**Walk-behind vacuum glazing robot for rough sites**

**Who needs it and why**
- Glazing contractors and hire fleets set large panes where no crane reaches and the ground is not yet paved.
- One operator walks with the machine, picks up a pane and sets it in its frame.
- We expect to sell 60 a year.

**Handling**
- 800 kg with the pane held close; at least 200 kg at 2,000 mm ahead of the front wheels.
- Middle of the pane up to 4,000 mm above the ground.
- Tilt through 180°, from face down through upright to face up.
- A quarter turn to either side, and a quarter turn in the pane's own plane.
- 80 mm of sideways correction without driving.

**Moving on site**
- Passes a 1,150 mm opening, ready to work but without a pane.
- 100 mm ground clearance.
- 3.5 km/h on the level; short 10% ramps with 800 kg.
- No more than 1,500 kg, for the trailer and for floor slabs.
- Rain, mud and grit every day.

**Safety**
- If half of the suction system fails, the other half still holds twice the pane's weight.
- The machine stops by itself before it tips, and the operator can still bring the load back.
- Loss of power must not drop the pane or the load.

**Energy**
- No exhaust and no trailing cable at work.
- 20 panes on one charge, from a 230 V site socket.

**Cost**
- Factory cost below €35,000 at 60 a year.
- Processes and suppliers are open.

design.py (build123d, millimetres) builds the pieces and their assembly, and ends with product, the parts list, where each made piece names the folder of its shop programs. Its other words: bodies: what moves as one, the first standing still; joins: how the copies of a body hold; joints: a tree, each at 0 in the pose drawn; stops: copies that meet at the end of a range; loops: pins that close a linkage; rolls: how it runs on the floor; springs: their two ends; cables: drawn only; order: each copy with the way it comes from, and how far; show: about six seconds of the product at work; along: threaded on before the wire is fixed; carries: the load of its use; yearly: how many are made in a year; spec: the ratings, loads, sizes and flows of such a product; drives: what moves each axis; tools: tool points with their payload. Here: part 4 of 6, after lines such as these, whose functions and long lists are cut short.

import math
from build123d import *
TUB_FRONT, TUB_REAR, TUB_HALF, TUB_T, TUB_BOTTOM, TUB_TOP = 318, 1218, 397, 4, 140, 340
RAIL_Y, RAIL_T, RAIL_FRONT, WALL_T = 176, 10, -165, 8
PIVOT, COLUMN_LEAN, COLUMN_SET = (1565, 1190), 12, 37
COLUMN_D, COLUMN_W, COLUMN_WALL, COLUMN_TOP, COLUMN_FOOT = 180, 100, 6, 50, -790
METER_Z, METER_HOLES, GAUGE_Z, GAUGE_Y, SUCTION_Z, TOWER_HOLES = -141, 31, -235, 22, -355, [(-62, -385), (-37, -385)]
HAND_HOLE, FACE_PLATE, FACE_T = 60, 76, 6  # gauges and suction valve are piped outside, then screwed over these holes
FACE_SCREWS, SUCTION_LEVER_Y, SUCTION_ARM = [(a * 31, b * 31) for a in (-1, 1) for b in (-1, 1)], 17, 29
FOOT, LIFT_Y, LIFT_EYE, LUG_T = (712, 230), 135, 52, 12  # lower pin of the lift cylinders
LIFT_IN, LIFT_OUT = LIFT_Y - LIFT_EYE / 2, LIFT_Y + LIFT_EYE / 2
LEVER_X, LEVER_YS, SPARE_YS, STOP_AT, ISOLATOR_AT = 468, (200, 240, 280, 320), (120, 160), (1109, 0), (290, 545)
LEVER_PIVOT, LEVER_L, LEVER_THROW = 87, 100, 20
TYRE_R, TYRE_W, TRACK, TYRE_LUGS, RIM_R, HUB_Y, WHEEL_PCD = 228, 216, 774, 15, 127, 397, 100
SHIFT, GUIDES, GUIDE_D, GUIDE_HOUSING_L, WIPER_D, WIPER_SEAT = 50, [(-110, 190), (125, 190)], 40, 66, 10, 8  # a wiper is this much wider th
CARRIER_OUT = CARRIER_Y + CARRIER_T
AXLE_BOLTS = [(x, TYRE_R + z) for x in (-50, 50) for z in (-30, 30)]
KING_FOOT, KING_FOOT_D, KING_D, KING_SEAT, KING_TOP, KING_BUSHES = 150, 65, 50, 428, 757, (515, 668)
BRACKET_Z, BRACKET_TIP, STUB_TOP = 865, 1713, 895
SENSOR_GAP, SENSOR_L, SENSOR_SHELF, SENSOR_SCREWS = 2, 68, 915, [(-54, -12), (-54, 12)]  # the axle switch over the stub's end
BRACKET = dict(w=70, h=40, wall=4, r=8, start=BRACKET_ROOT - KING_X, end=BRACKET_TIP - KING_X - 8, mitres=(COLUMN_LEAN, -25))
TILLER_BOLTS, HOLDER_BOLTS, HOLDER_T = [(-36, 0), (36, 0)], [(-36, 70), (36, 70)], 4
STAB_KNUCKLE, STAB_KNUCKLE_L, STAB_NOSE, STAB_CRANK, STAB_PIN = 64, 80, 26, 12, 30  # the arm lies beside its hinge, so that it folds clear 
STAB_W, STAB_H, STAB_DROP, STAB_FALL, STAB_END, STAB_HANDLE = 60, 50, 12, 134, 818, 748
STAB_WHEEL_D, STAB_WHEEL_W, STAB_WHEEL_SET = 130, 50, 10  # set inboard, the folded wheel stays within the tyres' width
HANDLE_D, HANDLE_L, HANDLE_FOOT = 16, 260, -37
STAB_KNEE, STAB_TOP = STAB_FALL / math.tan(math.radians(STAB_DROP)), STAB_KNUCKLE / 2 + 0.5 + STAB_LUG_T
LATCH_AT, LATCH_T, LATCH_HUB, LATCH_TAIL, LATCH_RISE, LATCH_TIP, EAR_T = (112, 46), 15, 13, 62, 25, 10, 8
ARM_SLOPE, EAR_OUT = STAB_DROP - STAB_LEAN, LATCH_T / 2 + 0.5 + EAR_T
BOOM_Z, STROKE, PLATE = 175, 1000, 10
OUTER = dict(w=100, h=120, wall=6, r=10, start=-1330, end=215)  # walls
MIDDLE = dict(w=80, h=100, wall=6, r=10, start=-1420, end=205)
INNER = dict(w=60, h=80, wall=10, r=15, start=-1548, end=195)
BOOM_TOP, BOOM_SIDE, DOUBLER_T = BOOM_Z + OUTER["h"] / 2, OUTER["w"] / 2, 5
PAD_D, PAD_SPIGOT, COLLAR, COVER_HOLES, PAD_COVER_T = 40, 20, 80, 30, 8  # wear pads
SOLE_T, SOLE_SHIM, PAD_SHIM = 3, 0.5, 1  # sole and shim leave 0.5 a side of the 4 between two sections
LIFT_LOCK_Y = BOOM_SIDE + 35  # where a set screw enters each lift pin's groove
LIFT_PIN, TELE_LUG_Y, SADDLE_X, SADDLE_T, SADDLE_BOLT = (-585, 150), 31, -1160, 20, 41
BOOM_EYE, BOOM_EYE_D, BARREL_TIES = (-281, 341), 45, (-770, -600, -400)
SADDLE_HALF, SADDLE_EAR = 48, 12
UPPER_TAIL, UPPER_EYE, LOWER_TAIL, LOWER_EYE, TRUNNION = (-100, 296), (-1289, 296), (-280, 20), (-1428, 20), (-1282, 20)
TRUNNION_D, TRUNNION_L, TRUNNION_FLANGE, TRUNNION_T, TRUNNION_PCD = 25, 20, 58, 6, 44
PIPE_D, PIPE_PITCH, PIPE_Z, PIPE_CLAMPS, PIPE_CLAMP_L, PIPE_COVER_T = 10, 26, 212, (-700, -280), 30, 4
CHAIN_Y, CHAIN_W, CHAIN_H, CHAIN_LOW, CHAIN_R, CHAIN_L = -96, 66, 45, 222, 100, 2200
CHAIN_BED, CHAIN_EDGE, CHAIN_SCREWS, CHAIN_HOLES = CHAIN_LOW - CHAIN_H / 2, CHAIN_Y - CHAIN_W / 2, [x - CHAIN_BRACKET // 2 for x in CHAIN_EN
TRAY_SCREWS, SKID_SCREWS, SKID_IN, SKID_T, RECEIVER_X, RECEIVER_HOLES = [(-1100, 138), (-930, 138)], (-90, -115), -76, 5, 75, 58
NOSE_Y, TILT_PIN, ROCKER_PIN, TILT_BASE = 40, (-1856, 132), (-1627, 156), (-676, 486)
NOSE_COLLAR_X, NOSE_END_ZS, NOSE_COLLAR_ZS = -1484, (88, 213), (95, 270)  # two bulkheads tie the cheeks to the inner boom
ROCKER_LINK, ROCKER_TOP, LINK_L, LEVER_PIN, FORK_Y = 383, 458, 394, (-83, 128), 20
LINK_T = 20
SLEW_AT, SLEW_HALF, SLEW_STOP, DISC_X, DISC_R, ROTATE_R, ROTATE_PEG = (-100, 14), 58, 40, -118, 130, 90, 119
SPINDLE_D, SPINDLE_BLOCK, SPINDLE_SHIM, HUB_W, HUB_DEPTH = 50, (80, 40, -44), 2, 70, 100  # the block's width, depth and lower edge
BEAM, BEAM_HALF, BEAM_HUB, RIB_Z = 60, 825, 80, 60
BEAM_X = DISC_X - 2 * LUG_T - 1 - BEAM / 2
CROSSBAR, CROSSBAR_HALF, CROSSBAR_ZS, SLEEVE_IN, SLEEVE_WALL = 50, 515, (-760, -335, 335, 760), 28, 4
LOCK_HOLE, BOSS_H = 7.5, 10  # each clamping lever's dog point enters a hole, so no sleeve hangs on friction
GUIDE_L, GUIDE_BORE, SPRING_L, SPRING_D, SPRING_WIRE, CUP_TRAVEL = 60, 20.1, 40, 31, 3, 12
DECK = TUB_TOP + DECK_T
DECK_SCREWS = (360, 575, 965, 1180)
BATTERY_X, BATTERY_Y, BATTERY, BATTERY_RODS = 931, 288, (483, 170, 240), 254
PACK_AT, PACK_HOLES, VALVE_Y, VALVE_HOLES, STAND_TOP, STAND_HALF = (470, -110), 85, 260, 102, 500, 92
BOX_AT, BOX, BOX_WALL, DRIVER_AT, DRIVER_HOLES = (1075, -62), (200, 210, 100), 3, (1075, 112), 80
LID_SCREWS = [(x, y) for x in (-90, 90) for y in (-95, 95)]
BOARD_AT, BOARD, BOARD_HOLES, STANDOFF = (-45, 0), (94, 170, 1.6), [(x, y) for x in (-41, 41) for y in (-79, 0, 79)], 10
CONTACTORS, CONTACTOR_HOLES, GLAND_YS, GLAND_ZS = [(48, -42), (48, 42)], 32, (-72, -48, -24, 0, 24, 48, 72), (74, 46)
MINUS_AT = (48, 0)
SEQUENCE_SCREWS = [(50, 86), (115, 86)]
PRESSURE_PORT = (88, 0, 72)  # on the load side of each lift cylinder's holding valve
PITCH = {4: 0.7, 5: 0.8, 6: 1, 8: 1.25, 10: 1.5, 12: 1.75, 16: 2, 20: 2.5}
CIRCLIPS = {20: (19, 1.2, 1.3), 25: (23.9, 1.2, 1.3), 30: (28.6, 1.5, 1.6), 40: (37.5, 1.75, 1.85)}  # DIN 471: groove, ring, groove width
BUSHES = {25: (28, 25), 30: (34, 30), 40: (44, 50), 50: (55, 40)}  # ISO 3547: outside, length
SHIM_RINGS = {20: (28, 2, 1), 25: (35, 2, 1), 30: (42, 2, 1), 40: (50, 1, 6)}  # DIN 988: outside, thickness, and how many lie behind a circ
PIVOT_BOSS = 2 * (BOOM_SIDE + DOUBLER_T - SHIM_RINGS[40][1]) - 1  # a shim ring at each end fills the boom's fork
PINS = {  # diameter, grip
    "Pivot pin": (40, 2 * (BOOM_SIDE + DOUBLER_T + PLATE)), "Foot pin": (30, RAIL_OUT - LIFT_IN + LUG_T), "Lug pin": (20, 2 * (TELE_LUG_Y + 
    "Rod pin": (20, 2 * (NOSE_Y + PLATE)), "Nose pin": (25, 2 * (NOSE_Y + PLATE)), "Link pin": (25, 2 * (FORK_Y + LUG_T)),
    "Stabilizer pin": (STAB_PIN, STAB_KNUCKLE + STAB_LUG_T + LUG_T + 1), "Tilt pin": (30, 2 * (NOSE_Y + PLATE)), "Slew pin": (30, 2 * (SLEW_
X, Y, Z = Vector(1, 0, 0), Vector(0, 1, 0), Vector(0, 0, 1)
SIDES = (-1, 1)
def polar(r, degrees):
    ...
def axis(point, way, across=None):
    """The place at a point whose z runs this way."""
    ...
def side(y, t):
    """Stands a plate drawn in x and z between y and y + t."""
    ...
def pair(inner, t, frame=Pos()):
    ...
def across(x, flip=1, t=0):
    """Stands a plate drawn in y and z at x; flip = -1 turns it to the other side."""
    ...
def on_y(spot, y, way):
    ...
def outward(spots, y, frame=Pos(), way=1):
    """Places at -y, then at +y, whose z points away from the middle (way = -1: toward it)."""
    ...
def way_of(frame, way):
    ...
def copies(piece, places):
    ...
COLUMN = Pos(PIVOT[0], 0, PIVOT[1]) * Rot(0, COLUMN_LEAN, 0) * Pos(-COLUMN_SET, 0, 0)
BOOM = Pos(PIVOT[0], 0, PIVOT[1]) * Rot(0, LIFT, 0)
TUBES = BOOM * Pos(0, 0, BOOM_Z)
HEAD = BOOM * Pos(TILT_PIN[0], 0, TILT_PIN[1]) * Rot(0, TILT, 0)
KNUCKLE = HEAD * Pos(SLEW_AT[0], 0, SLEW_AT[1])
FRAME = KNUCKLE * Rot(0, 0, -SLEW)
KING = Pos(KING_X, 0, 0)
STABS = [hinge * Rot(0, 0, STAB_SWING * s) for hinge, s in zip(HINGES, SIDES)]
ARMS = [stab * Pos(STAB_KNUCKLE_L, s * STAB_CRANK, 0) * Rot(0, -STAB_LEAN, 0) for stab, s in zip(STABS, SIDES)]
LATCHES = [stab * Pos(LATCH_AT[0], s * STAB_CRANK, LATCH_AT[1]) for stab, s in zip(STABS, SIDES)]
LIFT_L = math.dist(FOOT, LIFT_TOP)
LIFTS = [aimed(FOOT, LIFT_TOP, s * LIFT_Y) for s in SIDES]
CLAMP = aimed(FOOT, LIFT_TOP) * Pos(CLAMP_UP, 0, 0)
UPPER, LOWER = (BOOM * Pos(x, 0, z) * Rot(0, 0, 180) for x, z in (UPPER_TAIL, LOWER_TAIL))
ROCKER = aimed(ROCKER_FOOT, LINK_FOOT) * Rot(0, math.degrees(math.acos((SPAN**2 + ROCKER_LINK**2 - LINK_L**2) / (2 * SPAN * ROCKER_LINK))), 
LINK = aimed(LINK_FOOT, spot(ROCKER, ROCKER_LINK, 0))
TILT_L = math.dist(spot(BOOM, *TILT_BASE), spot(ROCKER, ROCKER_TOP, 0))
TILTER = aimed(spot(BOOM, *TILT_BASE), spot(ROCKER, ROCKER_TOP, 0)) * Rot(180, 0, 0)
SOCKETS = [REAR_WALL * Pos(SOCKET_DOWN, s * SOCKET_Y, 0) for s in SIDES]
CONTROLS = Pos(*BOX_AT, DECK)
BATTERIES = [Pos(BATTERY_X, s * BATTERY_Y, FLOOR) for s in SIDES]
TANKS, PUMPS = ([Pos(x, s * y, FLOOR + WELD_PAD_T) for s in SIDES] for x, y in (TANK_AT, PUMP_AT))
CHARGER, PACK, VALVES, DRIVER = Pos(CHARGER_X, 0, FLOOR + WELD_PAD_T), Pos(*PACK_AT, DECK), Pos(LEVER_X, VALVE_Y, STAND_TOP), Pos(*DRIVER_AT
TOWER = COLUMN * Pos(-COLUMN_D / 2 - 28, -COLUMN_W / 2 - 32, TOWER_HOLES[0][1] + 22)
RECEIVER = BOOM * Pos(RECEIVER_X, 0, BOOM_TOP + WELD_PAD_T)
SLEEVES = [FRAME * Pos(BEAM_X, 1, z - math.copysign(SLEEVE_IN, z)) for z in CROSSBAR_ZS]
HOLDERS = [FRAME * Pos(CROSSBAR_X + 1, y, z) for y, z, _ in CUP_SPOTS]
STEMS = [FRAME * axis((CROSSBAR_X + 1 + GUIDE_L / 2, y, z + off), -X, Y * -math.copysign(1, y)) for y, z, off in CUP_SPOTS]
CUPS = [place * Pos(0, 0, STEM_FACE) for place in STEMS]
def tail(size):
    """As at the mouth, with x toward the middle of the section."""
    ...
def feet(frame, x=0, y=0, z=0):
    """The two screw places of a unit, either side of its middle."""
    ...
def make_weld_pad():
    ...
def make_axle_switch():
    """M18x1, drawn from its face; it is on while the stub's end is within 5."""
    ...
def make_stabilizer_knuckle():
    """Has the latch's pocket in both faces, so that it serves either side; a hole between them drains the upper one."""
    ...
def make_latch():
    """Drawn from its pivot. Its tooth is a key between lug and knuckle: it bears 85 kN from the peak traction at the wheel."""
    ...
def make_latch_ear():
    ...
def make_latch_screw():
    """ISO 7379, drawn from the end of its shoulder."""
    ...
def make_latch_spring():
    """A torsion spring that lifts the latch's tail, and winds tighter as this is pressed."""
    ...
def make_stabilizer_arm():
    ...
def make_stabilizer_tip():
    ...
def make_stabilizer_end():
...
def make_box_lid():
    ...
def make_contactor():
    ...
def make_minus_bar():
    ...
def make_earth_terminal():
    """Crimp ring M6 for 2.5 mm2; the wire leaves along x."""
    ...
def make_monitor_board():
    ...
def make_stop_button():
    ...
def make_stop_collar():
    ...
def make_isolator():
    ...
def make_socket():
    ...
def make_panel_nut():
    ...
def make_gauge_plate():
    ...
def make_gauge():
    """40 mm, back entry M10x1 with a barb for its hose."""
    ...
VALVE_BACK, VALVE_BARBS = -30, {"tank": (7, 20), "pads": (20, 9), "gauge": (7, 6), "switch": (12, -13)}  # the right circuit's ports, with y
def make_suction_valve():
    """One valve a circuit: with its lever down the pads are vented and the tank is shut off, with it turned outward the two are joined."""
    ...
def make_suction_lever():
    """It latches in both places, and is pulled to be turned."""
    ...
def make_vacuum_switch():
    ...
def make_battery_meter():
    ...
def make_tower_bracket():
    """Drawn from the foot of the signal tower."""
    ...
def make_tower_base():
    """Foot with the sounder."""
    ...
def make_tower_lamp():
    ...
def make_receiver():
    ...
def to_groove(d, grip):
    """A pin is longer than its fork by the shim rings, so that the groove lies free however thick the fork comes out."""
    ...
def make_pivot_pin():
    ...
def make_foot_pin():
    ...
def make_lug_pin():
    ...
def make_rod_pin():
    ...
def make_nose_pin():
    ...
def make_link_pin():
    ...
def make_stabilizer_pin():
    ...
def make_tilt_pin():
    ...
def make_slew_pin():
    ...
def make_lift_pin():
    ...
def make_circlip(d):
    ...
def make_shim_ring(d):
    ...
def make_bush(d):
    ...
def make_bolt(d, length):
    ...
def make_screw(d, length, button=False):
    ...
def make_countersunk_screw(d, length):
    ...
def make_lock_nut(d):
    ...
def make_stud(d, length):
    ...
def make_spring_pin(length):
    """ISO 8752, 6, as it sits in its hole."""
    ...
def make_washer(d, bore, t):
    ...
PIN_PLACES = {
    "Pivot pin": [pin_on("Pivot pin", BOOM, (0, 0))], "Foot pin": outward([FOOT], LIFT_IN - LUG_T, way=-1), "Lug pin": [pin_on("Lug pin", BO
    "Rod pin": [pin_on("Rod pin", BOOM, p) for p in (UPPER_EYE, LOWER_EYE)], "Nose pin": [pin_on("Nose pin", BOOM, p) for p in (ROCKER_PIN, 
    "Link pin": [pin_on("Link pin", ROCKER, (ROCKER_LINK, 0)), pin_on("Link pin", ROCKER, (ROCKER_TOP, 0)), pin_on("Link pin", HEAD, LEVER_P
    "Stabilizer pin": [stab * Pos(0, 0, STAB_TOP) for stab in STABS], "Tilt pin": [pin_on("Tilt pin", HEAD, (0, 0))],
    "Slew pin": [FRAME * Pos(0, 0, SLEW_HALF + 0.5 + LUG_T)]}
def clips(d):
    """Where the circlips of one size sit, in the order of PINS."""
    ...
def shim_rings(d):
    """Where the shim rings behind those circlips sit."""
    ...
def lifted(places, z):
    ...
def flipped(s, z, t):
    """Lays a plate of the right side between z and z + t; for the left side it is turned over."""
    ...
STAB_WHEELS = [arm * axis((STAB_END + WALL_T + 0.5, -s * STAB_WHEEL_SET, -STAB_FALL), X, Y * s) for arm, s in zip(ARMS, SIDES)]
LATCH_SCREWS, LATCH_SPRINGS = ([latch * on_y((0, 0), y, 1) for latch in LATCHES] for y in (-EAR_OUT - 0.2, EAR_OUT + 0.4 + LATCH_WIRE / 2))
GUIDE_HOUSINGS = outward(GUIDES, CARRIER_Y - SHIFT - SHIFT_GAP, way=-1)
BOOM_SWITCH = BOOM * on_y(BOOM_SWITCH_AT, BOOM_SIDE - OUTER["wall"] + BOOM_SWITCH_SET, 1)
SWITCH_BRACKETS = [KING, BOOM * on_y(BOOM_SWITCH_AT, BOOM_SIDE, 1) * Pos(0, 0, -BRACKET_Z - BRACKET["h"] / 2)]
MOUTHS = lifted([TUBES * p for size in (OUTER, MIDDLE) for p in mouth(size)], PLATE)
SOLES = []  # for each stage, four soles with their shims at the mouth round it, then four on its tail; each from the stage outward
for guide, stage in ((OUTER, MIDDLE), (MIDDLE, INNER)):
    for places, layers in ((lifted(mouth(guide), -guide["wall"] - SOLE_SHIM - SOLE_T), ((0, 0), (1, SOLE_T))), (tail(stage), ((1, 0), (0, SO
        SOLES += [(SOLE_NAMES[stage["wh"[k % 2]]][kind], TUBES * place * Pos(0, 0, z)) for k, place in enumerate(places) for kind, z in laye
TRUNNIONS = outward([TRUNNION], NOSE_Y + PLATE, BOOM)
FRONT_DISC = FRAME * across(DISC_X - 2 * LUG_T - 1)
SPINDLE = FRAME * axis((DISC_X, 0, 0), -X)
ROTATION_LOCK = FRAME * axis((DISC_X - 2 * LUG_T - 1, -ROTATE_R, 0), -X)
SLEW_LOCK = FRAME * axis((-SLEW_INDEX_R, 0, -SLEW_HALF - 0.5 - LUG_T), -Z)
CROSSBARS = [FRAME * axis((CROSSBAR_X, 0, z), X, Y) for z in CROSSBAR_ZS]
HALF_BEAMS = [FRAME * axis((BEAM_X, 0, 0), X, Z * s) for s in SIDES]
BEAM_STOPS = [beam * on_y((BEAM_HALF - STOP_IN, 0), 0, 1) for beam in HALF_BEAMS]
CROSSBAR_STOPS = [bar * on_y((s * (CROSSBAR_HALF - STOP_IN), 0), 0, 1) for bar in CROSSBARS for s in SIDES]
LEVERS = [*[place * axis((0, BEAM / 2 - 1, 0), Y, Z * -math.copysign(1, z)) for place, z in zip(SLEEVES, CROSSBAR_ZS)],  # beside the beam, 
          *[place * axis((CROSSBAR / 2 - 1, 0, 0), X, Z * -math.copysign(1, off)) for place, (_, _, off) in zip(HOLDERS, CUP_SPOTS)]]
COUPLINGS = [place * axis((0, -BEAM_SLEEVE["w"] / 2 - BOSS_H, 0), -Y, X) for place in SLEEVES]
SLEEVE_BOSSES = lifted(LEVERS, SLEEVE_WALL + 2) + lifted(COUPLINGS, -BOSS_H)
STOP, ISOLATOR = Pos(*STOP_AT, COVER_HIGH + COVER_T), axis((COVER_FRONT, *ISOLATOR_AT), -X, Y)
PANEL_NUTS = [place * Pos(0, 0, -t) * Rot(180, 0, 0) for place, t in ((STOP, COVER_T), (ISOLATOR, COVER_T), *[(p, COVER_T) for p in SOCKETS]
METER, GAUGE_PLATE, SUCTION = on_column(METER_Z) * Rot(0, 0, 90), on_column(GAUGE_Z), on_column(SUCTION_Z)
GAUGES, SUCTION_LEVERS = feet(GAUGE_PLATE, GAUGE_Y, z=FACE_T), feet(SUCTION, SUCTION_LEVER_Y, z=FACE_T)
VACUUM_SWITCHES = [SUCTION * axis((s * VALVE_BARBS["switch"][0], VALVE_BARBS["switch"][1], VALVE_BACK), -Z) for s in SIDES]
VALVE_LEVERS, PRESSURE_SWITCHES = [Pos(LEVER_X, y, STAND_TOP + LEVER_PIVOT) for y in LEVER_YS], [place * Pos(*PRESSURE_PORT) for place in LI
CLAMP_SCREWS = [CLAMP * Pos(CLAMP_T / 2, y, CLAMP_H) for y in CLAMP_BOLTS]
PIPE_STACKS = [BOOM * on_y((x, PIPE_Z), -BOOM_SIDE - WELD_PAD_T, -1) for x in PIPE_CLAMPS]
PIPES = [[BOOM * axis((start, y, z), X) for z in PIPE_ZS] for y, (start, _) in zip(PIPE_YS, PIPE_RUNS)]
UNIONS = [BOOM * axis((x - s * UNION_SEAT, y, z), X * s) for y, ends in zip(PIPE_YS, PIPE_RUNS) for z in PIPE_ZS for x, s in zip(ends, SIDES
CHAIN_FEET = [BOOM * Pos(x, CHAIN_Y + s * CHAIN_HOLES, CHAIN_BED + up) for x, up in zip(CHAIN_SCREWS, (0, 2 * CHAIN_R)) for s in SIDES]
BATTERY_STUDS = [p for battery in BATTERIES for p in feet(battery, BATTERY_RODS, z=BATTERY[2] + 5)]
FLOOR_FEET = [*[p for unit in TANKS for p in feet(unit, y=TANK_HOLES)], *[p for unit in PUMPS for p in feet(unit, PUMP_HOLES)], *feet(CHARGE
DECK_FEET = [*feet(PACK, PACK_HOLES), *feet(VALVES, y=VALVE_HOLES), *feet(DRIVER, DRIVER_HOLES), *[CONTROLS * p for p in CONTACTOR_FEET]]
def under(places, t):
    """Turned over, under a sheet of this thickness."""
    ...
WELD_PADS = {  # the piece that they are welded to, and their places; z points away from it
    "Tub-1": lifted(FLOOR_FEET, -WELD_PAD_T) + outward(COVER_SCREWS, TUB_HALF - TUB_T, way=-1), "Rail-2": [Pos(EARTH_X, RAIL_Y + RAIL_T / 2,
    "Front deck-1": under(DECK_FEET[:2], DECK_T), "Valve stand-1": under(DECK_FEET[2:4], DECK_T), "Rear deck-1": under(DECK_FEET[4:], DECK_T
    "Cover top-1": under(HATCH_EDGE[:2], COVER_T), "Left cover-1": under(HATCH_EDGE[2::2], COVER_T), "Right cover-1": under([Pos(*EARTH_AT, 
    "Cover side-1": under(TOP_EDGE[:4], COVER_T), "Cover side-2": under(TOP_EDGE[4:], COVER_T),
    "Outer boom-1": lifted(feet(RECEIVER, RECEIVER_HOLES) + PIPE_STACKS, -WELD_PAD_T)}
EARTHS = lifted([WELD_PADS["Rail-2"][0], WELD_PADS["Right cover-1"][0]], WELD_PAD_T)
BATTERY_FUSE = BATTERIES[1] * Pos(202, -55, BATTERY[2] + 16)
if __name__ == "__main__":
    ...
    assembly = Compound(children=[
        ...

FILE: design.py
        # ---- stabilizers
        *copies(make_stabilizer_knuckle(), [stab * flipped(s, -STAB_KNUCKLE / 2, STAB_KNUCKLE) for stab, s in zip(STABS, SIDES)]),  # Stabilizer knuckle
        *copies(make_stabilizer_arm(), [arm * Rot(0, STAB_DROP, 0) for arm in ARMS]),  # Stabilizer arm
        *copies(make_stabilizer_tip(), [arm * Pos(STAB_KNEE, 0, -STAB_FALL) for arm in ARMS]),  # Stabilizer tip
        *copies(make_stabilizer_end(), lifted(STAB_WHEELS, -WALL_T - 0.5)),  # Stabilizer end
        *copies(make_stabilizer_stub(), lifted(STAB_WHEELS, (STAB_WHEEL_W - WALL_T - 10) / 2)),  # Stabilizer stub
        *copies(make_stabilizer_handle(), [arm * Pos(STAB_HANDLE, 0, HANDLE_FOOT - STAB_FALL) for arm in ARMS]),  # Stabilizer handle
        *copies(make_handle_grip(), [arm * Pos(STAB_HANDLE, 0, HANDLE_FOOT - STAB_FALL + HANDLE_L - 50) for arm in ARMS]),  # Handle grip
        *copies(make_stabilizer_wheel(), STAB_WHEELS),  # Stabilizer wheel
        *copies(make_latch_ear(), [place for latch in LATCHES for place in pair(EAR_OUT - EAR_T, EAR_T, latch)]),  # Latch ear
        *copies(make_latch(), [latch * side(-LATCH_T / 2, LATCH_T) for latch in LATCHES]),  # Latch
        *copies(make_latch_spring(), LATCH_SPRINGS),  # Latch spring
        *copies(make_latch_screw(), LATCH_SCREWS),  # Latch screw
        *copies(make_washer(16, 8.4, 1.6), lifted(LATCH_SCREWS, -1.6)),  # Latch washer
        *copies(make_lock_nut(8), under(LATCH_SCREWS, 1.6)),  # Latch nut
        # ---- lift
        *copies(make_lift_barrel(), LIFTS),  # Lift barrel
        *copies(make_lift_rod(), [place * Pos(LIFT_L, 0, 0) for place in LIFTS]),  # Lift rod
        *copies(make_pressure_switch(), PRESSURE_SWITCHES),  # Pressure switch
        CLAMP * across(0) * make_clamp_bar(),  # Clamp bar-1
        CLAMP * Rot(180, 0, 0) * across(0) * make_clamp_base(),  # Clamp base-1
        *copies(make_bolt(10, 80), CLAMP_SCREWS),  # Clamp bolt
        *copies(make_lift_pin(), outward([LIFT_PIN], LIFT_OUT + LUG_T, BOOM)),  # Lift pin
        *copies(make_stud(8, 12), [BOOM * axis((LIFT_PIN[0], s * LIFT_LOCK_Y, LIFT_PIN[1] - 25), -Z) for s in SIDES]),  # Lift set screw
        # ---- outer boom
        TUBES * make_outer_boom(),  # Outer boom-1
        TUBES * across(OUTER["end"]) * make_boom_end(),  # Boom end-1
        *copies(make_doubler(), pair(BOOM_SIDE, DOUBLER_T, BOOM)),  # Doubler
        *copies(make_boom_cheek(), pair(BOOM_SIDE + DOUBLER_T, PLATE, BOOM)),  # Boom cheek
        BOOM * Pos(0, 0, BOOM_TOP) * make_lift_bridge(),  # Lift bridge-1
        *copies(make_lift_lug(), pair(LIFT_OUT, LUG_T, BOOM)),  # Lift lug
        *copies(make_lift_boss(), [BOOM * axis((LIFT_PIN[0], s * BOOM_SIDE, LIFT_PIN[1]), Y * s, X * -s) for s in SIDES]),  # Lift boss

        *copies(make_telescope_lug(), pair(TELE_LUG_Y, PLATE, BOOM)),  # Telescope lug
        BOOM * across(SADDLE_X) * make_saddle(),  # Saddle-1
        BOOM * across(SADDLE_X) * make_saddle_cap(),  # Saddle cap-1
        *copies(make_screw(6, 25), [BOOM * Pos(SADDLE_X + SADDLE_T / 2, s * SADDLE_BOLT, UPPER_TAIL[1] + 1 + SADDLE_EAR) for s in SIDES]),  # Saddle screw
        *copies(make_collar_plate(), lifted(MOUTHS[:4], -PLATE)),  # Collar plate
        *copies(make_collar_plate(), lifted(MOUTHS[4::2], -PLATE)),  # Stage collar
        *copies(make_mouth_pad(), lifted(MOUTHS, -PAD_SHIM)),  # Mouth pad
        *copies(make_pad_shim(), lifted(MOUTHS, -PAD_SHIM)),  # Pad shim
        *copies(make_narrow_sole(), [place for name, place in SOLES if name == "Narrow sole"]),  # Narrow sole
        *copies(make_sole_pad(), [place for name, place in SOLES if name == "Sole pad"]),  # Sole pad
        *copies(make_wide_sole(), [place for name, place in SOLES if name == "Wide sole"]),  # Wide sole
        *copies(make_narrow_shim(), [place for name, place in SOLES if name == "Narrow shim"]),  # Narrow shim
        *copies(make_sole_shim(), [place for name, place in SOLES if name == "Sole shim"]),  # Sole shim
        *copies(make_wide_shim(), [place for name, place in SOLES if name == "Wide shim"]),  # Wide shim
        *copies(make_screw(4, 5, True), [TUBES * place for size in (MIDDLE, INNER) for place in sole_keys(size)]),  # Sole screw
        *copies(make_pad_cover(), MOUTHS),  # Pad cover
        *copies(make_screw(6, 16, True), [p for place in MOUTHS for p in feet(place, COVER_HOLES, z=PAD_COVER_T)]),  # Pad screw
        *copies(make_tail_pad(), [TUBES * p for size in (MIDDLE, INNER) for p in tail(size)]),  # Tail pad
        UPPER * make_upper_barrel(),  # Upper barrel-1
        *copies(make_barrel_tie(), [BOOM * Pos(0, 0, UPPER_TAIL[1]) * across(x) for x in BARREL_TIES]),  # Barrel tie
        UPPER * make_sequence_valve(),  # Sequence valve-1
        *copies(make_screw(6, 40), [UPPER * axis((x, 50, z), Y) for x, z in SEQUENCE_SCREWS]),  # Sequence screw
        UPPER * Pos(UPPER_TAIL[0] - UPPER_EYE[0], 0, 0) * make_upper_rod(),  # Upper rod-1
        *copies(make_pipe_clamp(), [stack * Pos(0, 0, PIPE_PITCH * ((k + 1) // 2)) * Rot(180 * k, 0, 0) for k in range(4) for stack in PIPE_STACKS]),  # Pipe clamp
        *copies(make_bolt(6, 65), lifted(PIPE_STACKS, 2 * PIPE_PITCH + PIPE_COVER_T)),  # Pipe screw
        *copies(make_pipe_cap(), lifted(PIPE_STACKS, 2 * PIPE_PITCH)),  # Pipe cap
        *copies(make_short_pipe(), PIPES[0]),  # Short pipe
        *copies(make_pipe(), PIPES[1]),  # Pipe
        *copies(make_pipe_union(), UNIONS),  # Pipe union
        BOOM * make_chain_tray(),  # Chain tray-1
        *copies(make_weld_pad(), under(CHAIN_FEET[:2], 3)),  # Tray pad
        *copies(make_screw(6, 8, True), [BOOM * on_y(p, -BOOM_SIDE - 3, -1) for p in TRAY_SCREWS]),  # Tray screw
        RECEIVER * make_receiver(),  # Radio receiver-1
        BOOM_SWITCH * make_axle_switch(),  # Boom switch-1
        *copies(make_screw(4, 8, True), [SWITCH_BRACKETS[1] * Pos(x, y, BRACKET_Z + BRACKET["h"] / 2 + 3) for x, y in SENSOR_SCREWS]),  # Boom screw
        BOOM * make_lying_chain(),  # Lying chain-1
        BOOM * make_travelling_chain(),  # Travelling chain-1
        *copies(make_screw(6, 14, True), lifted(CHAIN_FEET, 4)),  # Chain screw
        # ---- first stage
        TUBES * make_middle_boom(),  # Middle boom-1
        *copies(make_stage_lug(), pair(NOSE_Y, PLATE, BOOM)),  # Stage lug
        BOOM * across(MIDDLE["start"] - LUG_T) * make_skid_bracket(),  # Skid bracket-1
        BOOM * make_chain_skid(),  # Chain skid-1
        *copies(make_countersunk_screw(6, 16), [BOOM * Pos(MIDDLE["start"] - LUG_T / 2, y, CHAIN_BED - 0.5) for y in SKID_SCREWS]),  # Skid screw
        LOWER * make_lower_barrel(),  # Lower barrel-1
        LOWER * Pos(LOWER_TAIL[0] - LOWER_EYE[0], 0, 0) * make_lower_rod(),  # Lower rod-1
        *copies(make_trunnion_pin(), TRUNNIONS),  # Trunnion pin
        *copies(make_screw(6, 16, True), [place * Pos(x, y, TRUNNION_T) for place in TRUNNIONS for x, y in TRUNNION_SCREWS]),  # Trunnion screw
        # ---- second stage, nose and tilt linkage
        TUBES * make_inner_boom(),  # Inner boom-1
        BOOM * across(INNER["start"] - LUG_T) * make_nose_end(),  # Nose end-1
        BOOM * across(NOSE_COLLAR_X) * make_nose_collar(),  # Nose collar-1
        *copies(make_nose_cheek(), pair(NOSE_Y, PLATE, BOOM)),  # Nose cheek
        BOOM * Pos(0, 0, 388) * make_nose_tie(),  # Nose tie-1
        BOOM * Pos(0, 0, CHAIN_BED + 2 * CHAIN_R - PLATE) * make_chain_shelf(),  # Chain shelf-1
        *copies(make_rocker_plate(), pair(FORK_Y, LUG_T, ROCKER)),  # Rocker plate
        ROCKER * on_y((0, 0), 0.5 - NOSE_Y, 1) * make_rocker_boss(),  # Rocker boss-1
        LINK * side(-LINK_T / 2, LINK_T) * make_link(),  # Link-1
        *copies(make_link_boss(), [LINK * on_y((x, 0), 0.5 - FORK_Y, 1) for x in (0, LINK_L)]),  # Link boss
        TILTER * make_tilt_barrel(),  # Tilt barrel-1
        TILTER * Pos(TILT_L, 0, 0) * make_tilt_rod(),  # Tilt rod-1
        # ---- head
        *copies(make_head_lever(), pair(FORK_Y, LUG_T, HEAD)),  # Head lever
        HEAD * on_y((0, 0), 0.5 - NOSE_Y, 1) * make_tilt_boss(),  # Tilt boss-1
        KNUCKLE * Pos(0, 0, LUG_T - SLEW_HALF) * make_slew_knuckle(),  # Slew knuckle-1
        KNUCKLE * Pos(0, 0, -SLEW_HALF) * make_slew_index(),  # Slew index-1
        *copies(make_slew_plate(), [FRAME * Pos(0, 0, z) for z in (-SLEW_HALF - 0.5 - LUG_T, SLEW_HALF + 0.5)]),  # Slew plate
        *copies(make_slew_rib(), pair(13, WALL_T, FRAME * Pos(DISC_X, 0, SLEW_HALF + 0.5 + LUG_T))),  # Slew rib
        FRAME * across(DISC_X - LUG_T) * make_index_disc(),  # Index disc-1
        FRAME * across(DISC_X) * make_spindle_block(),  # Spindle block-1
        SPINDLE * make_spindle(),  # Spindle-1
        SPINDLE * Pos(0, 0, LUG_T) * make_thrust_washer(),  # Thrust washer-1
        SPINDLE * Pos(0, 0, HUB_FACE) * make_spindle_shim(),  # Spindle shim-1
        SPINDLE * Pos(0, 0, SPINDLE_L) * make_spindle_washer(),  # Spindle washer-1
        SPINDLE * Pos(0, 0, SPINDLE_L + PLATE) * make_lock_nut(20),  # Spindle nut-1
        SLEW_LOCK * make_slew_lock_body(),  # Slew lock body-1
        SLEW_LOCK * make_slew_lock_pin(),  # Slew lock pin-1
        # ---- pad frame
        FRONT_DISC * make_frame_disc(),  # Frame disc-1
        FRONT_DISC * Pos(0, ROTATE_PEG, LUG_T) * make_screw(8, 10),  # Rotation peg-1
        ROTATION_LOCK * make_index_body(),  # Index body-1
        ROTATION_LOCK * make_index_pin(),  # Index pin-1
        FRAME * across(DISC_X - HUB_FACE) * make_beam_hub(),  # Beam hub-1
        *copies(make_half_beam(), HALF_BEAMS),  # Half beam
        *copies(make_disc_rib(), [FRAME * axis((BEAM_X + BEAM / 2, s * BEAM / 2, z - s * WALL_T / 2), Z * s, Y * s) for s in SIDES for z in (-RIB_Z, RIB_Z)]),  # Disc rib
        *copies(make_crossbar(), CROSSBARS),  # Crossbar
        *copies(make_beam_sleeve(), [place * axis((0, 0, 0), Y, Z) for place in SLEEVES]),  # Beam sleeve
        *copies(make_coupling(), COUPLINGS),  # Vacuum coupling
        *copies(make_cup_sleeve(), [place * across(0) for place in HOLDERS]),  # Cup sleeve
        *copies(make_stem_guide(), STEMS),  # Stem guide
        *copies(make_clamping_lever(), LEVERS),  # Clamping lever
        *copies(make_sleeve_boss(), SLEEVE_BOSSES),  # Sleeve boss
        *copies(make_spring_pin(BEAM + 10), BEAM_STOPS),  # Beam stop
        *copies(make_spring_pin(CROSSBAR + 10), CROSSBAR_STOPS),  # Crossbar stop
        *copies(make_stem(), STEMS),  # Stem
        *copies(make_cup_spring(), lifted(STEMS, GUIDE_L)),  # Cup spring
        *copies(make_washer(30, 17, 3), lifted(STEMS, -3)),  # Stem washer
        *copies(make_lock_nut(16), [place * axis((0, 0, -3), -Z) for place in STEMS]),  # Stem nut
        *copies(make_cup_plate(), CUPS),  # Cup plate
        *copies(make_cup_rubber(), CUPS),  # Cup rubber

        # ---- pins and bushes
        *copies(make_pivot_pin(), PIN_PLACES["Pivot pin"]),  # Pivot pin
        *copies(make_foot_pin(), PIN_PLACES["Foot pin"]),  # Foot pin
        *copies(make_lug_pin(), PIN_PLACES["Lug pin"]),  # Lug pin
        *copies(make_rod_pin(), PIN_PLACES["Rod pin"]),  # Rod pin
        *copies(make_nose_pin(), PIN_PLACES["Nose pin"]),  # Nose pin
        *copies(make_link_pin(), PIN_PLACES["Link pin"]),  # Link pin
        *copies(make_stabilizer_pin(), PIN_PLACES["Stabilizer pin"]),  # Stabilizer pin
        *copies(make_tilt_pin(), PIN_PLACES["Tilt pin"]),  # Tilt pin
        *copies(make_slew_pin(), PIN_PLACES["Slew pin"]),  # Slew pin
        *copies(make_shim_ring(20), shim_rings(20)),  # Shim ring 20
        *copies(make_shim_ring(25), shim_rings(25)),  # Shim ring 25
        *copies(make_shim_ring(30), shim_rings(30)),  # Shim ring 30
        *copies(make_shim_ring(40), shim_rings(40)),  # Shim ring 40
        *copies(make_shim_ring(40), outward([PIVOT], PIVOT_BOSS / 2)),  # Pivot shim
        *copies(make_circlip(20), clips(20)),  # Circlip 20
        *copies(make_circlip(25), clips(25)),  # Circlip 25
        *copies(make_circlip(30), clips(30)),  # Circlip 30
        *copies(make_circlip(40), clips(40)),  # Circlip 40
        *copies(make_bush(GUIDE_D), lifted(GUIDE_HOUSINGS, WIPER_SEAT)),  # Guide bush
        *copies(make_bush(40), outward([PIVOT], PIVOT_BOSS / 2 - 0.5, way=-1)),  # Pivot bush
        *copies(make_bush(KING_D), [KING * Pos(0, 0, z) for z in KING_BUSHES]),  # Kingpin bush
        *copies(make_bush(STAB_PIN), [stab * Pos(0, 0, z) for stab in STABS for z in (0.5 - STAB_KNUCKLE / 2, STAB_KNUCKLE / 2 - 0.5 - BUSHES[STAB_PIN][1])]),  # Stabilizer bush
        *copies(make_bush(25), outward([(0, 0)], NOSE_Y - 1, ROCKER, -1)),  # Rocker bush
        *copies(make_bush(25), [LINK * on_y((x, 0), -12.5, 1) for x in (0, LINK_L)]),  # Link bush
        *copies(make_bush(30), outward([(0, 0)], NOSE_Y - 1, HEAD, -1)),  # Tilt bush
        *copies(make_bush(30), [KNUCKLE * Pos(0, 0, z) for z in (LUG_T - SLEW_HALF + 0.5, SLEW_HALF - 30.5)]),  # Slew bush
        *copies(make_bush(SPINDLE_D), [SPINDLE * Pos(0, 0, z) for z in (HUB_FACE - HUB_DEPTH + 0.5, HUB_FACE - BUSHES[SPINDLE_D][1] - 0.5)]),  # Spindle bush
        # ---- supply, hydraulics, vacuum and controls
        *copies(make_vacuum_tank(), TANKS),  # Vacuum tank
        *copies(make_vacuum_pump(), PUMPS),  # Vacuum pump
        CHARGER * make_charger(),  # Charger-1
        *copies(make_battery_frame(), BATTERIES),  # Battery frame
        *copies(make_battery(), BATTERIES),  # Battery
        BATTERY_FUSE * make_battery_fuse(),  # Battery fuse-1
        *copies(make_battery_strap(), lifted(BATTERIES, BATTERY[2])),  # Battery strap
        *copies(make_stud(8, 260), lifted(BATTERY_STUDS, 15)),  # Battery stud
        *copies(make_lock_nut(8), BATTERY_STUDS),  # Battery nut
        Pos(0, 0, TUB_TOP) * make_front_deck(),  # Front deck-1
        Pos(LEVER_X, VALVE_Y, 0) * make_valve_stand(),  # Valve stand-1
        Pos(0, 0, TUB_TOP) * make_rear_deck(),  # Rear deck-1
        *copies(make_screw(6, 12), [Pos(x, s * (RAIL_Y + RAIL_T / 2), DECK) for x in DECK_SCREWS for s in SIDES]),  # Deck screw
        PACK * make_power_pack(),  # Power pack-1
        VALVES * make_valve_bank(),  # Valve bank-1
        VALVES * make_cutout_valve(),  # Cutout valve-1
        *copies(make_valve_lever(), VALVE_LEVERS),  # Valve lever
        *copies(make_lever_knob(), lifted(VALVE_LEVERS, LEVER_L - 15)),  # Lever knob
        DRIVER * make_motor_controller(),  # Motor controller-1
        CONTROLS * make_control_box(),  # Control box-1
        CONTROLS * Pos(0, 0, BOX[2]) * make_box_lid(),  # Box lid-1
        *copies(make_contactor(), [CONTROLS * Pos(*p, BOX_WALL) for p in CONTACTORS]),  # Contactor
        CONTROLS * Pos(*BOARD_AT, BOX_WALL + STANDOFF) * make_monitor_board(),  # Monitor board-1
        CONTROLS * Pos(*MINUS_AT, BOX_WALL + STANDOFF) * make_minus_bar(),  # Minus bar-1
        *copies(make_screw(4, 10), [CONTROLS * Pos(*p, BOX_WALL + STANDOFF + BOARD[2]) for p in BOARD_POSTS]),  # Board screw
        *copies(make_screw(4, 12), [CONTROLS * Pos(*p, z + 4) for places, z in ((LID_SCREWS, BOX[2]), (MINUS_POSTS, BOX_WALL + STANDOFF)) for p in places]),  # Box screw
        *copies(make_screw(6, 12), lifted(FLOOR_FEET + feet(RECEIVER, RECEIVER_HOLES), 4)),  # Unit screw
        *copies(make_screw(6, 16), lifted(DECK_FEET[:6], 4) + lifted(DECK_FEET[6:], BOX_WALL + 4)),  # Mounting screw
        *copies(make_earth_terminal(), EARTHS),  # Earth terminal
        *copies(make_screw(6, 10), lifted(EARTHS, 0.8)),  # Earth screw
        STOP * make_stop_collar(),  # Stop collar-1
        STOP * make_stop_button(),  # Stop button-1
        ISOLATOR * make_isolator(),  # Isolator-1
        SOCKETS[0] * make_socket(),  # Tool socket-1
        SOCKETS[1] * make_socket(),  # Mains inlet-1
        *copies(make_panel_nut(), PANEL_NUTS),  # Panel nut
        GAUGE_PLATE * make_gauge_plate(),  # Gauge plate-1
        *copies(make_gauge(), GAUGES),  # Vacuum gauge
        SUCTION * make_suction_valve(),  # Suction valve-1
        *copies(make_suction_lever(), SUCTION_LEVERS),  # Suction lever
        *copies(make_vacuum_switch(), VACUUM_SWITCHES),  # Vacuum switch
        *copies(make_screw(4, 12, True), [face * Pos(x, y, FACE_T) for face in (GAUGE_PLATE, SUCTION) for x, y in FACE_SCREWS]),  # Face screw
        METER * make_battery_meter(),  # Battery meter-1
        *copies(make_screw(4, 10, True), feet(METER, METER_HOLES, z=4)),  # Meter screw
        TOWER * make_tower_bracket(),  # Tower bracket-1
        *copies(make_screw(6, 10, True), [COLUMN * on_y(p, -COLUMN_W / 2 - 3, -1) for p in TOWER_HOLES]),  # Tower screw
        TOWER * make_tower_base(),  # Tower base-1
        TOWER * Pos(0, 0, 80) * make_tower_lamp(),  # Green lamp-1
        TOWER * Pos(0, 0, 120) * make_tower_lamp(),  # Amber lamp-1
        TOWER * Pos(0, 0, 160) * make_tower_lamp(),  # Red lamp-1
    ])


# ================================================================ pieces
BLUE, ORANGE, ZINC = "#3a2fb0 paint", "#d2491c paint", "zinc steel"
S355, S235, DC01, CRMO, ACETAL = "structural steel S355", "mild steel S235", "steel DC01", "alloy steel 42CrMo4", "acetal (POM)"
MADE = [  # material, finish, pieces
    (S355, BLUE, "Rail, Cross wall, Outer wall, Rear wall, Tail plate, Column, Column cap, Pivot boss, Guide housing, Foot lug, Foot boss, Stabilizer lug, Stabilizer index, Lower lug, Lifting eye, Hood post, Ballast spacer, "
                 "Ballast bar, Kingpin housing, Steering peg, Steering bracket, Steering boss, Outer boom, Boom end, Doubler, Boom cheek, Lift bridge, Lift lug, Lift boss, Telescope lug, Saddle, Collar plate, Tiller hub"),
    (S235, BLUE, "Tub, Weld pad, Battery frame, Front deck, Rear deck, Valve stand, Tiller, Tiller plate, Gauge plate"),
    (DC01, BLUE, "Cover top, Left cover, Right cover, Cover side, Front hatch, Rear hatch, Hood, Hood side"),
    (S355, ORANGE, "Carrier plate, Carrier tab, Steering disc, Rear axle, Stabilizer knuckle, Latch ear, Stabilizer arm, Stabilizer tip, Stabilizer end, Stabilizer stub, Stabilizer handle, "
                   "Middle boom, Stage lug, Stage collar, Skid bracket, Inner boom, Nose end, Nose collar, Nose cheek, Nose tie, Chain shelf"),
    (S235, ORANGE, "Ballast plate, Front plate, Mudguard, Chain tray, Tray pad"),
    (CRMO, ORANGE, "Kingpin"),
    (S355, ZINC, "Ballast collar, Spring cup, Steering stub, Saddle cap, Rocker plate, Rocker boss, Link, Link boss, Head lever, Tilt boss, Slew knuckle, Slew index, Slew plate, Slew rib, Index disc, "
                 "Spindle block, Spindle washer, Frame disc, Beam hub, Half beam, Disc rib, Crossbar, Beam sleeve, Cup sleeve, Sleeve boss, Stem guide, Pad cover, Chain skid, Remote holder"),
    (S235, ZINC, "Pipe, Short pipe, Battery strap, Tower bracket, Switch bracket"),
    (S235, "black paint", "End cap"),
    ("wear steel 450 HB", "black paint", "Latch"),
    (CRMO, ZINC, "Spindle, Lift pin, Trunnion pin, Stem, " + ", ".join(PINS)),
    ("hardened shaft steel", "chrome", "Guide bar"),
    ("aluminium 6061-T6", "aluminium", "Clamp bar, Clamp base"),
    (ACETAL, "white plastic", "Stabilizer wheel, Mouth pad, Tail pad, Narrow sole, Sole pad, Wide sole"),
    ("phosphor bronze", "bronze", "Thrust washer, Spindle shim"),
    ("stainless steel 304", "stainless steel", "Cup spring, Leg spring, Narrow shim, Sole shim, Wide shim, Pad shim"),
    ("stainless spring steel 301", "stainless steel", "Latch spring"),
    ("FR4", "green", "Monitor board")]
STANDARD = {  # screws in steel or aluminium that have no lock nut are set with medium thread locker, the earth screws excepted
    "ISO7380 M4x5": "Sole screw", "ISO7380 M4x8": "Boom screw", "ISO7380 M4x10": "Meter screw, Switch screw", "ISO7380 M4x12": "Face screw", "ISO7380 M6x8": "Tray screw", "ISO7380 M6x10": "Tower screw",
    "ISO7380 M6x12": "Cover screw, Holder screw", "ISO7380 M6x14": "Chain screw", "ISO7380 M6x16": "Pad screw, Trunnion screw", "ISO7380 M8x14": "Hood screw, Front screw", "ISO10642 M6x16": "Skid screw",
    "ISO4762 M4x10": "Board screw", "ISO4762 M4x12": "Box screw", "ISO4762 M6x10": "Earth screw", "ISO4762 M6x12": "Deck screw, Unit screw", "ISO4762 M6x16": "Mounting screw", "ISO4762 M6x25": "Saddle screw",
    "ISO4762 M6x40": "Sequence screw", "ISO4762 M8x10": "Rotation peg", "ISO4762 M8x20": "Shift screw", "ISO4762 M8x25": "Tiller screw", "ISO4017 M6x65": "Pipe screw", "ISO4017 M8x65": "Hub bolt",
    "ISO4017 M10x25": "Axle bolt, Cap bolt", "ISO4017 M10x80": "Clamp bolt", "ISO4017 M12x20": "Wheel bolt", "ISO4017 M12x30": "Shift bolt",
    "ISO4026 M8x12": "Lift set screw, Collar screw", "ROD M8x260": "Battery stud", "ISO7040 M8": "Hub nut, Battery nut, Latch nut", "ISO7040 M16": "Stem nut",
    "ISO7040 M20": "Spindle nut", "ISO7089 M8": "Latch washer", "ISO7089 M16": "Stem washer"}


def thread(d, start, way, length, male=False, pitch=None):
    return {"male": male, "d": d, "pitch": pitch or PITCH[d], "from": start, "to": Vector(start) + way * length}


def unit(name, material, finish, grams, *threads):
    return {"bought": name, "material": material, "finish": finish, "grams": grams, **({"threads": list(threads)} if threads else {})}


def cylinder(name, sold_as, barrel_grams, rod_grams, on_barrel=(), on_rod=()):
    return {f"{name} barrel": unit(sold_as, "steel", ORANGE, barrel_grams, *on_barrel), f"{name} rod": unit(sold_as, "steel, hard chromed", "chrome", rod_grams, *on_rod)}


TRANSAXLE = "transaxle gear motor 24 V 1.5 kW, 56:1, with differential, spring brake and speed sensor, 2500 kg"
FRONT_WHEEL, REAR_WHEEL = "wheel 18 x 8.50-10 with lugged tyre, 4 x 100, 1100 kg at 6 km/h", "wheel 15 x 6.00-6, 10 ply, with ball bearings, bore 40, 850 kg at 6 km/h"
BEARING, PLUNGER, CUP = "thrust ball bearing 51110, 50 x 70 x 14", "index plunger M20x1.5 short, pin 12, travel 12", "vacuum pad 408, EPDM on an aluminium plate, M16, hose elbow G1/4"
TILLER_HEAD, SIGNAL, E_STOP = "tiller head 24 V with throttle and belly button", "signal tower 24 V 3 W with a sounder for 7 to 30 V", "emergency stop 22 mm, 2 NC, 24 V"
CHAIN, SLEW_PLUNGER = f"energy chain 45 x 66, R100, {CHAIN_L} long, with end brackets", "index plunger M24x2 short, pin 16, travel 12"
BANK = "proportional valve bank, 4 sections with hand levers, 24 V, CAN, with relief valve, start switch and three cut-out valves"
HAND_VALVE, REMOTE = "twin 3/2 hand valve for vacuum, bore 6, with latching levers and off contacts", "radio remote transmitter with 2 joysticks, stop button, battery and neck strap"
ENCLOSURE = "enclosure IP65 200 x 210 x 104 with cable glands"
PANEL_THREAD = thread(22, (0, 0, 0), -Z, 16, True, 1)
BOUGHT = {
    "Transaxle": unit(TRANSAXLE, "cast iron", "black paint", 26000, *[thread(10, (x, s * CARRIER_OUT, z - TYRE_R), Y * s, 16) for x, z in AXLE_BOLTS for s in SIDES]),
    "Drive motor": unit(TRANSAXLE, "aluminium", "aluminium", 14000),
    "Half shaft": unit(TRANSAXLE, "steel", ZINC, 3200, *[thread(12, (*polar(WHEEL_PCD / 2, 15 + 90 * k), 0), -Z, 13.5) for k in range(4)]),
    "Front rim": unit(FRONT_WHEEL, "steel", "#c4c6d2 paint", 5200), "Front tyre": unit(FRONT_WHEEL, "rubber NR", "black rubber", 9000),
    "Rear rim": unit(REAR_WHEEL, "steel", "#9a9ca6 paint", 2300), "Rear tyre": unit(REAR_WHEEL, "rubber NR", "black rubber", 3200),
    **{name: unit(BEARING, "bearing steel 100Cr6", "ground steel", grams) for name, grams in (("Shaft race", 61), ("Thrust balls", 40), ("Housing race", 59))},
    "Kingpin seal": unit("shaft seal 60 x 80 x 8", "rubber NBR", "black rubber", 35),
    **{f"{name} wiper": unit(f"rod wiper {d} x {d + WIPER_D} x 7, press-in", "rubber NBR", "black rubber", 12) for name, d in (("Guide", GUIDE_D), ("Kingpin", KING_D))},
    "Axle switch": unit("inductive proximity switch M18x1, range 5, PNP, normally open, 24 V, IP67", "brass", "nickel", 70, thread(18, (0, 0, 0), Z, 48, True, 1)),
    "Boom switch": unit("inductive proximity switch M18x1, range 8, flush, PNP, normally open, 24 V, IP67", "brass", "nickel", 70, thread(18, (0, 0, 0), Z, 48, True, 1)),
    "Switch nut": unit("sensor nut M18x1", "brass", "nickel", 8, thread(18, (0, 0, 0), Z, 4, pitch=1)),
    "Pressure switch": unit("pressure switch M14x1.5, opens at 66 bar, bears 300 bar, 24 V, IP67", "steel", ZINC, 110, thread(14, (0, 0, 0), -Z, 12, True, 1.5)),
    "Tiller head": unit(TILLER_HEAD, "PA6-GF30", "black plastic", 1400, *[thread(8, (0, y, z), X, 18) for y, z in TILLER_BOLTS]), "Tiller switches": unit(TILLER_HEAD, "PA6-GF30", "#c8401e plastic", 200),
    "Pipe clamp": unit("twin pipe clamp half for pipes of 10, 26 apart", "PP", "black plastic", 12), "Pipe cap": unit("cover plate for a twin pipe clamp", "steel", ZINC, 42),
    "Pipe union": unit("straight cutting-ring union ISO 8434-1 10L, 315 bar", "steel", ZINC, 45), "Filler plug": unit("blind grommet for a 60 hole in 2 sheet", "rubber EPDM", "black rubber", 10),
    **{name: unit(f"slotted spring pin ISO 8752 6 x {size + 10}, heavy duty", "spring steel", "oiled spring steel", grams) for name, size, grams in (("Beam stop", BEAM, 9), ("Crossbar stop", CROSSBAR, 8))},
    "Grommet": unit("cable grommet for a 32 hole in 6 plate", "rubber EPDM", "black rubber", 5), "Handle grip": unit("handle grip for a 16 rod", "TPE", "black rubber", 20),
    "Latch screw": unit("shoulder screw 10 x 50, M8, ISO 7379, 12.9", "alloy steel 12.9", ZINC, 45, thread(8, (0, 0, -2.8), -Z, 10.2, True)),
    "Index body": unit(PLUNGER, "steel", ZINC, 45, thread(20, (0, 0, 0), -Z, LUG_T, True, 1.5)), "Index pin": unit(PLUNGER, "steel", "black", 60),
    "Slew lock body": unit(SLEW_PLUNGER, "steel", ZINC, 60, thread(24, (0, 0, 0), -Z, LUG_T, True, 2)), "Slew lock pin": unit(SLEW_PLUNGER, "steel", "black", 90),
    **cylinder("Lift", "hydraulic cylinder 63/40 x 680, 180 bar, with load-holding valve and emergency lowering screw", 11500, 10000, [thread(14, PRESSURE_PORT, -Z, 14, pitch=1.5)]),
    **cylinder("Upper", "hydraulic cylinder 50/30 x 1010, 180 bar, lug mount, with double load-holding valve", 12000, 6800, [thread(6, (x, 20, z), -Y, 14) for x, z in SEQUENCE_SCREWS]),
    "Barrel tie": unit("hose tie 4.8 wide, 250 long, UV-proof nylon", "PA6", "black plastic", 1.5),
    "Sequence valve": unit("double sequence valve 210 bar, 20 l/min, flange mount", "steel", ORANGE, 1000),
    **cylinder("Lower", "hydraulic cylinder 50/30 x 1010, 180 bar, trunnion sockets 25, fed through the rod, with double load-holding valve", 11500, 5800),
    **cylinder("Tilt", "hydraulic cylinder 60/30 x 560, 180 bar, with double load-holding valve", 10500, 5000),
    **cylinder("Shift", "hydraulic cylinder 40/25 x 100, 180 bar, front flange", 2000, 1000, on_rod=[thread(12, (0, 0, 0), -X, 24)]),
    "Lying chain": unit(CHAIN, "PA6", "black plastic", 900), "Travelling chain": unit(CHAIN, "PA6", "black plastic", 1600),
    "Cup plate": unit(CUP, "aluminium", "aluminium", 2400, thread(16, (0, 0, 0), Z, 22)), "Cup rubber": unit(CUP, "rubber EPDM", "#5a5e70 rubber", 1800),
    "Clamping lever": unit("adjustable clamping lever M10 x 20 with dog point 7, lever 78", "zinc", "black paint", 130, thread(10, (0, 0, 0), Z, 20, True)),
    "Vacuum coupling": unit("vacuum distributor with shut-off quick couplings, stud M10", "aluminium", "aluminium", 180, thread(10, (0, 0, 0), -Z, BOSS_H - 0.5, True)),
    "Vacuum tank": unit("vacuum reserve tank 3 l with water trap, filter, check valve and vacuum switch that closes at -80 kPa", "steel", "grey paint", 2600),
    "Vacuum pump": unit("diaphragm vacuum pump 24 V 70 W, 35 l/min, -85 kPa", "aluminium", "aluminium", 2400),
    "Charger": unit("battery charger 230 V to 24 V 20 A, with drive inhibit contact, IP65", "aluminium", "black paint", 3200), "Battery": unit("AGM deep-cycle battery 12 V 150 Ah", "PP", "dark grey plastic", 43000,
        *[thread(8, (202, s * 55, BATTERY[2] + 16), -Z, 14) for s in SIDES]),
    "Battery fuse": unit("terminal fuse block with fuses of 250 A, 30 A and 20 A, 58 V, stud M8", "PA6-GF30 V0", "red plastic", 180, thread(8, (0, 0, 0), -Z, 12, True)),
    "Minus bar": unit("insulated bus bar 250 A, 2 studs M8", "PA6-GF30 V0", "black plastic", 120),
    "Earth terminal": unit("earthing lug M6 for 2.5 mm2, crimped", "tinned copper", "tin-plated steel", 1.5),
    "Power pack": unit("hydraulic power pack 24 V 3 kW with start relay, 8 l/min, 180 bar, tank 8 l, filled", "steel", "dark grey paint", 25000),
    "Valve bank": unit(BANK, "cast iron", "black paint", 8500), "Cutout valve": unit(BANK, "steel", ZINC, 1950), "Valve lever": unit(BANK, "steel", ZINC, 80, thread(10, (0, 0, LEVER_L), -Z, 15, True)),
    "Lever knob": unit("lever knob M10", "bakelite", "black plastic", 15, thread(10, (0, 0, 0), Z, 15)),
    "Motor controller": unit("programmable traction controller 24 V 100 A, 300 A peak, with brake output, IP65", "aluminium", "black plastic", 1100),
    "Control box": unit(ENCLOSURE, "PC", "light grey plastic", 700, *[thread(4, (*p, BOX[2]), -Z, 12) for p in LID_SCREWS], *[thread(4, (*p, BOX_WALL + STANDOFF), -Z, 9) for p in BOARD_POSTS + MINUS_POSTS]),
    "Box lid": unit("enclosure lid 200 x 210 with gasket", "PC", "light grey plastic", 200), "Contactor": unit("DC contactor 24 V 200 A", "PA6-GF30 V0", "black plastic", 450),
    "Stop button": unit(E_STOP, "PA6", "red plastic", 60, PANEL_THREAD), "Stop collar": unit(E_STOP, "PA6", "yellow plastic", 15),
    "Isolator": unit("battery isolator 24 V 300 A", "PA6-GF30 V0", "red plastic", 180, PANEL_THREAD),
    "Tool socket": unit("panel socket 24 V 20 A", "PA6 V0", "black plastic", 50, PANEL_THREAD), "Mains inlet": unit("charging inlet 230 V with earth and fuse 6 A, IP67", "PA6 V0", "black plastic", 50, PANEL_THREAD),
    "Panel nut": unit("panel nut M22x1", "PA6", "black plastic", 4, thread(22, (0, 0, 0), Z, 8, pitch=1)),
    "Vacuum gauge": unit("vacuum gauge 40 mm, back entry with barb", "steel", "chrome", 50, thread(10, (0, 0, 0), -Z, 10, True, 1)), "Battery meter": unit("battery meter 24 V", "ABS", "light grey plastic", 40),
    "Tower base": unit(SIGNAL, "PC", "white plastic", 90, PANEL_THREAD), **{f"{c} lamp": unit(SIGNAL, "PC", f"{shade} plastic", 30) for c, shade in (("Green", "#7fc8a0"), ("Amber", "#e08a1e"), ("Red", "#b02a1e"))},
    "Radio receiver": unit("radio remote receiver 24 V with CAN output and two monitored stop relays in series, 6 A, IP66", "PC", "white plastic", 500),
    "Radio transmitter": unit(REMOTE, "PA6-GF30", "black plastic", 900), "Neck strap": unit(REMOTE, "fabric", "black fabric", 40),
    "Suction valve": unit(HAND_VALVE, "aluminium", "aluminium", 320, *[thread(10, (s * VALVE_BARBS["switch"][0], VALVE_BARBS["switch"][1], VALVE_BACK), Z, 10, pitch=1) for s in SIDES]),
    "Suction lever": unit(HAND_VALVE, "aluminium", "black paint", 20),
    "Vacuum switch": unit("vacuum switch M10x1, closes at -70 kPa, 24 V", "brass", "black plastic", 40, thread(10, (0, 0, 0), -Z, 8, True, 1)),
    **{name: unit(f"shim ring {d} x {outside} x {t}, steel, DIN 988", "steel strip, cold rolled", "steel", round((outside**2 - d**2) * t / 162, 1))
       for d, (outside, t, _) in SHIM_RINGS.items() for name in [f"Shim ring {d}"] + ["Pivot shim"] * (d == 40)},
    **{f"Circlip {d}": unit(f"shaft circlip DIN 471 {d} x {CIRCLIPS[d][1]}", "spring steel", "blackened steel", round(d * d / 280, 1)) for d in CIRCLIPS},
    **{f"{name} bush": unit(f"wrapped composite bush {d} x {BUSHES[d][0]} x {BUSHES[d][1]}", "steel with bronze and PTFE lining", "tin-plated steel", grams)
       for d, grams, names in ((25, 24, "Rocker Link"), (30, 45, "Stabilizer Tilt Slew"), (40, 98, "Guide Pivot"), (50, 125, "Kingpin Spindle")) for name in names.split()}}
PIECES = {**{name: {"folder": name.lower().replace(" ", "_"), "material": material, "finish": finish} for material, finish, names in MADE for name in names.split(", ")},
          **{name: {"bought": size, "finish": ZINC} for size, names in STANDARD.items() for name in names.split(", ")}, **BOUGHT}
PIECES["Stage collar"]["folder"], PIECES["Tray pad"]["folder"] = "collar_plate", "weld_pad"
for name in ("Latch spring", "Barrel tie", *[f"Circlip {d}" for d in CIRCLIPS]):
    PIECES[name]["flexible"] = True


# ================================================================ order of assembly
def n(name, *numbers):
    return [f"{name}-{k}" for k in numbers or (1,)]


def run(name, first, last):
    return n(name, *range(first, last + 1))


def put(names, way, travel):
    return [{"put": names, "from": way, "travel": travel}]


def both(name, travel, each=1, first=1, way=1):
    """The left copies from the left, then the right ones from the right."""
    return [step for k, s in enumerate(SIDES) for step in put(run(name, first + k * each, first + k * each + each - 1), Y * (s * way), travel)]


def along(name, places, travel, first=1, way=1):
    """Each copy along the z of its place."""
    return [step for k, place in enumerate(places) for step in put(n(name, first + k), way_of(place, Z * way), travel)]


def group(name, steps, way, travel):
    return [{"group": name, "steps": steps}, *put([f"@{name}"], way, travel)]


def pinned(name, k=1):
    """A pin, then its shim rings and circlip from the other end."""
    d, grip = PINS[name]
    before = sum(len(PIN_PLACES[other]) for other in list(PINS)[:list(PINS).index(name)] if PINS[other][0] == d)
    way, count = way_of(PIN_PLACES[name][k - 1], Z), SHIM_RINGS[d][2]
    rings = [step for copy in run(f"Shim ring {d}", (before + k - 1) * count + 1, (before + k) * count) for step in put([copy], -way, to_groove(d, 7))]
    return put(n(name, k), way, to_groove(d, grip) + 7) + rings + put(n(f"Circlip {d}", before + k), -way, 8)


def soles(first):
    """The steps that lay four soles and their shims on a stage's faces."""
    counted = [(n(name, [other for other, _ in SOLES[:k + 1]].count(name)), place) for k, (name, place) in enumerate(SOLES)]
    return [step for copy, place in counted[2 * first:2 * first + 8] for step in put(copy, way_of(place, Z), 10)]


def weld_pads(host):
    """The steps that put one piece's tapped pads on it."""
    before = sum(len(places) for places in list(WELD_PADS.values())[:list(WELD_PADS).index(host)])
    return along("Weld pad", WELD_PADS[host], 12, before + 1)


def earthed(k):
    way = way_of(EARTHS[k - 1], Z)
    return put(n("Earth terminal", k), way, 5) + put(n("Earth screw", k), way, 14)


def names(steps):
    """Every copy that these steps put."""
    return [name for step in steps for name in (names(step["steps"]) if "steps" in step else step["put"]) if name[0] != "@"]


OUT, UP = way_of(BOOM, -X), way_of(BOOM, Z)
AHEAD, ABOVE, ASIDE, UPRIGHT, RAM = way_of(FRAME, -X), way_of(FRAME, Z), way_of(FRAME, Y), way_of(COLUMN, Z), way_of(CLAMP, X)
COLUMN_FRONT = way_of(COLUMN, -X)

SPINE = [  # welded and reamed on the bench, where the foot bores lie open to both sides; it is welded into the tub with a dummy pin in each
    *put(n("Cross wall", 2), Z, 10), *both("Rail", 30), *put(n("Cross wall", 1), Z, 220), *weld_pads("Rail-2"), *both("Guide housing", 75, 2), *put(n("Foot boss", 1, 2), Z, 150), *put(n("Foot lug", 1, 2), Z, 220)]
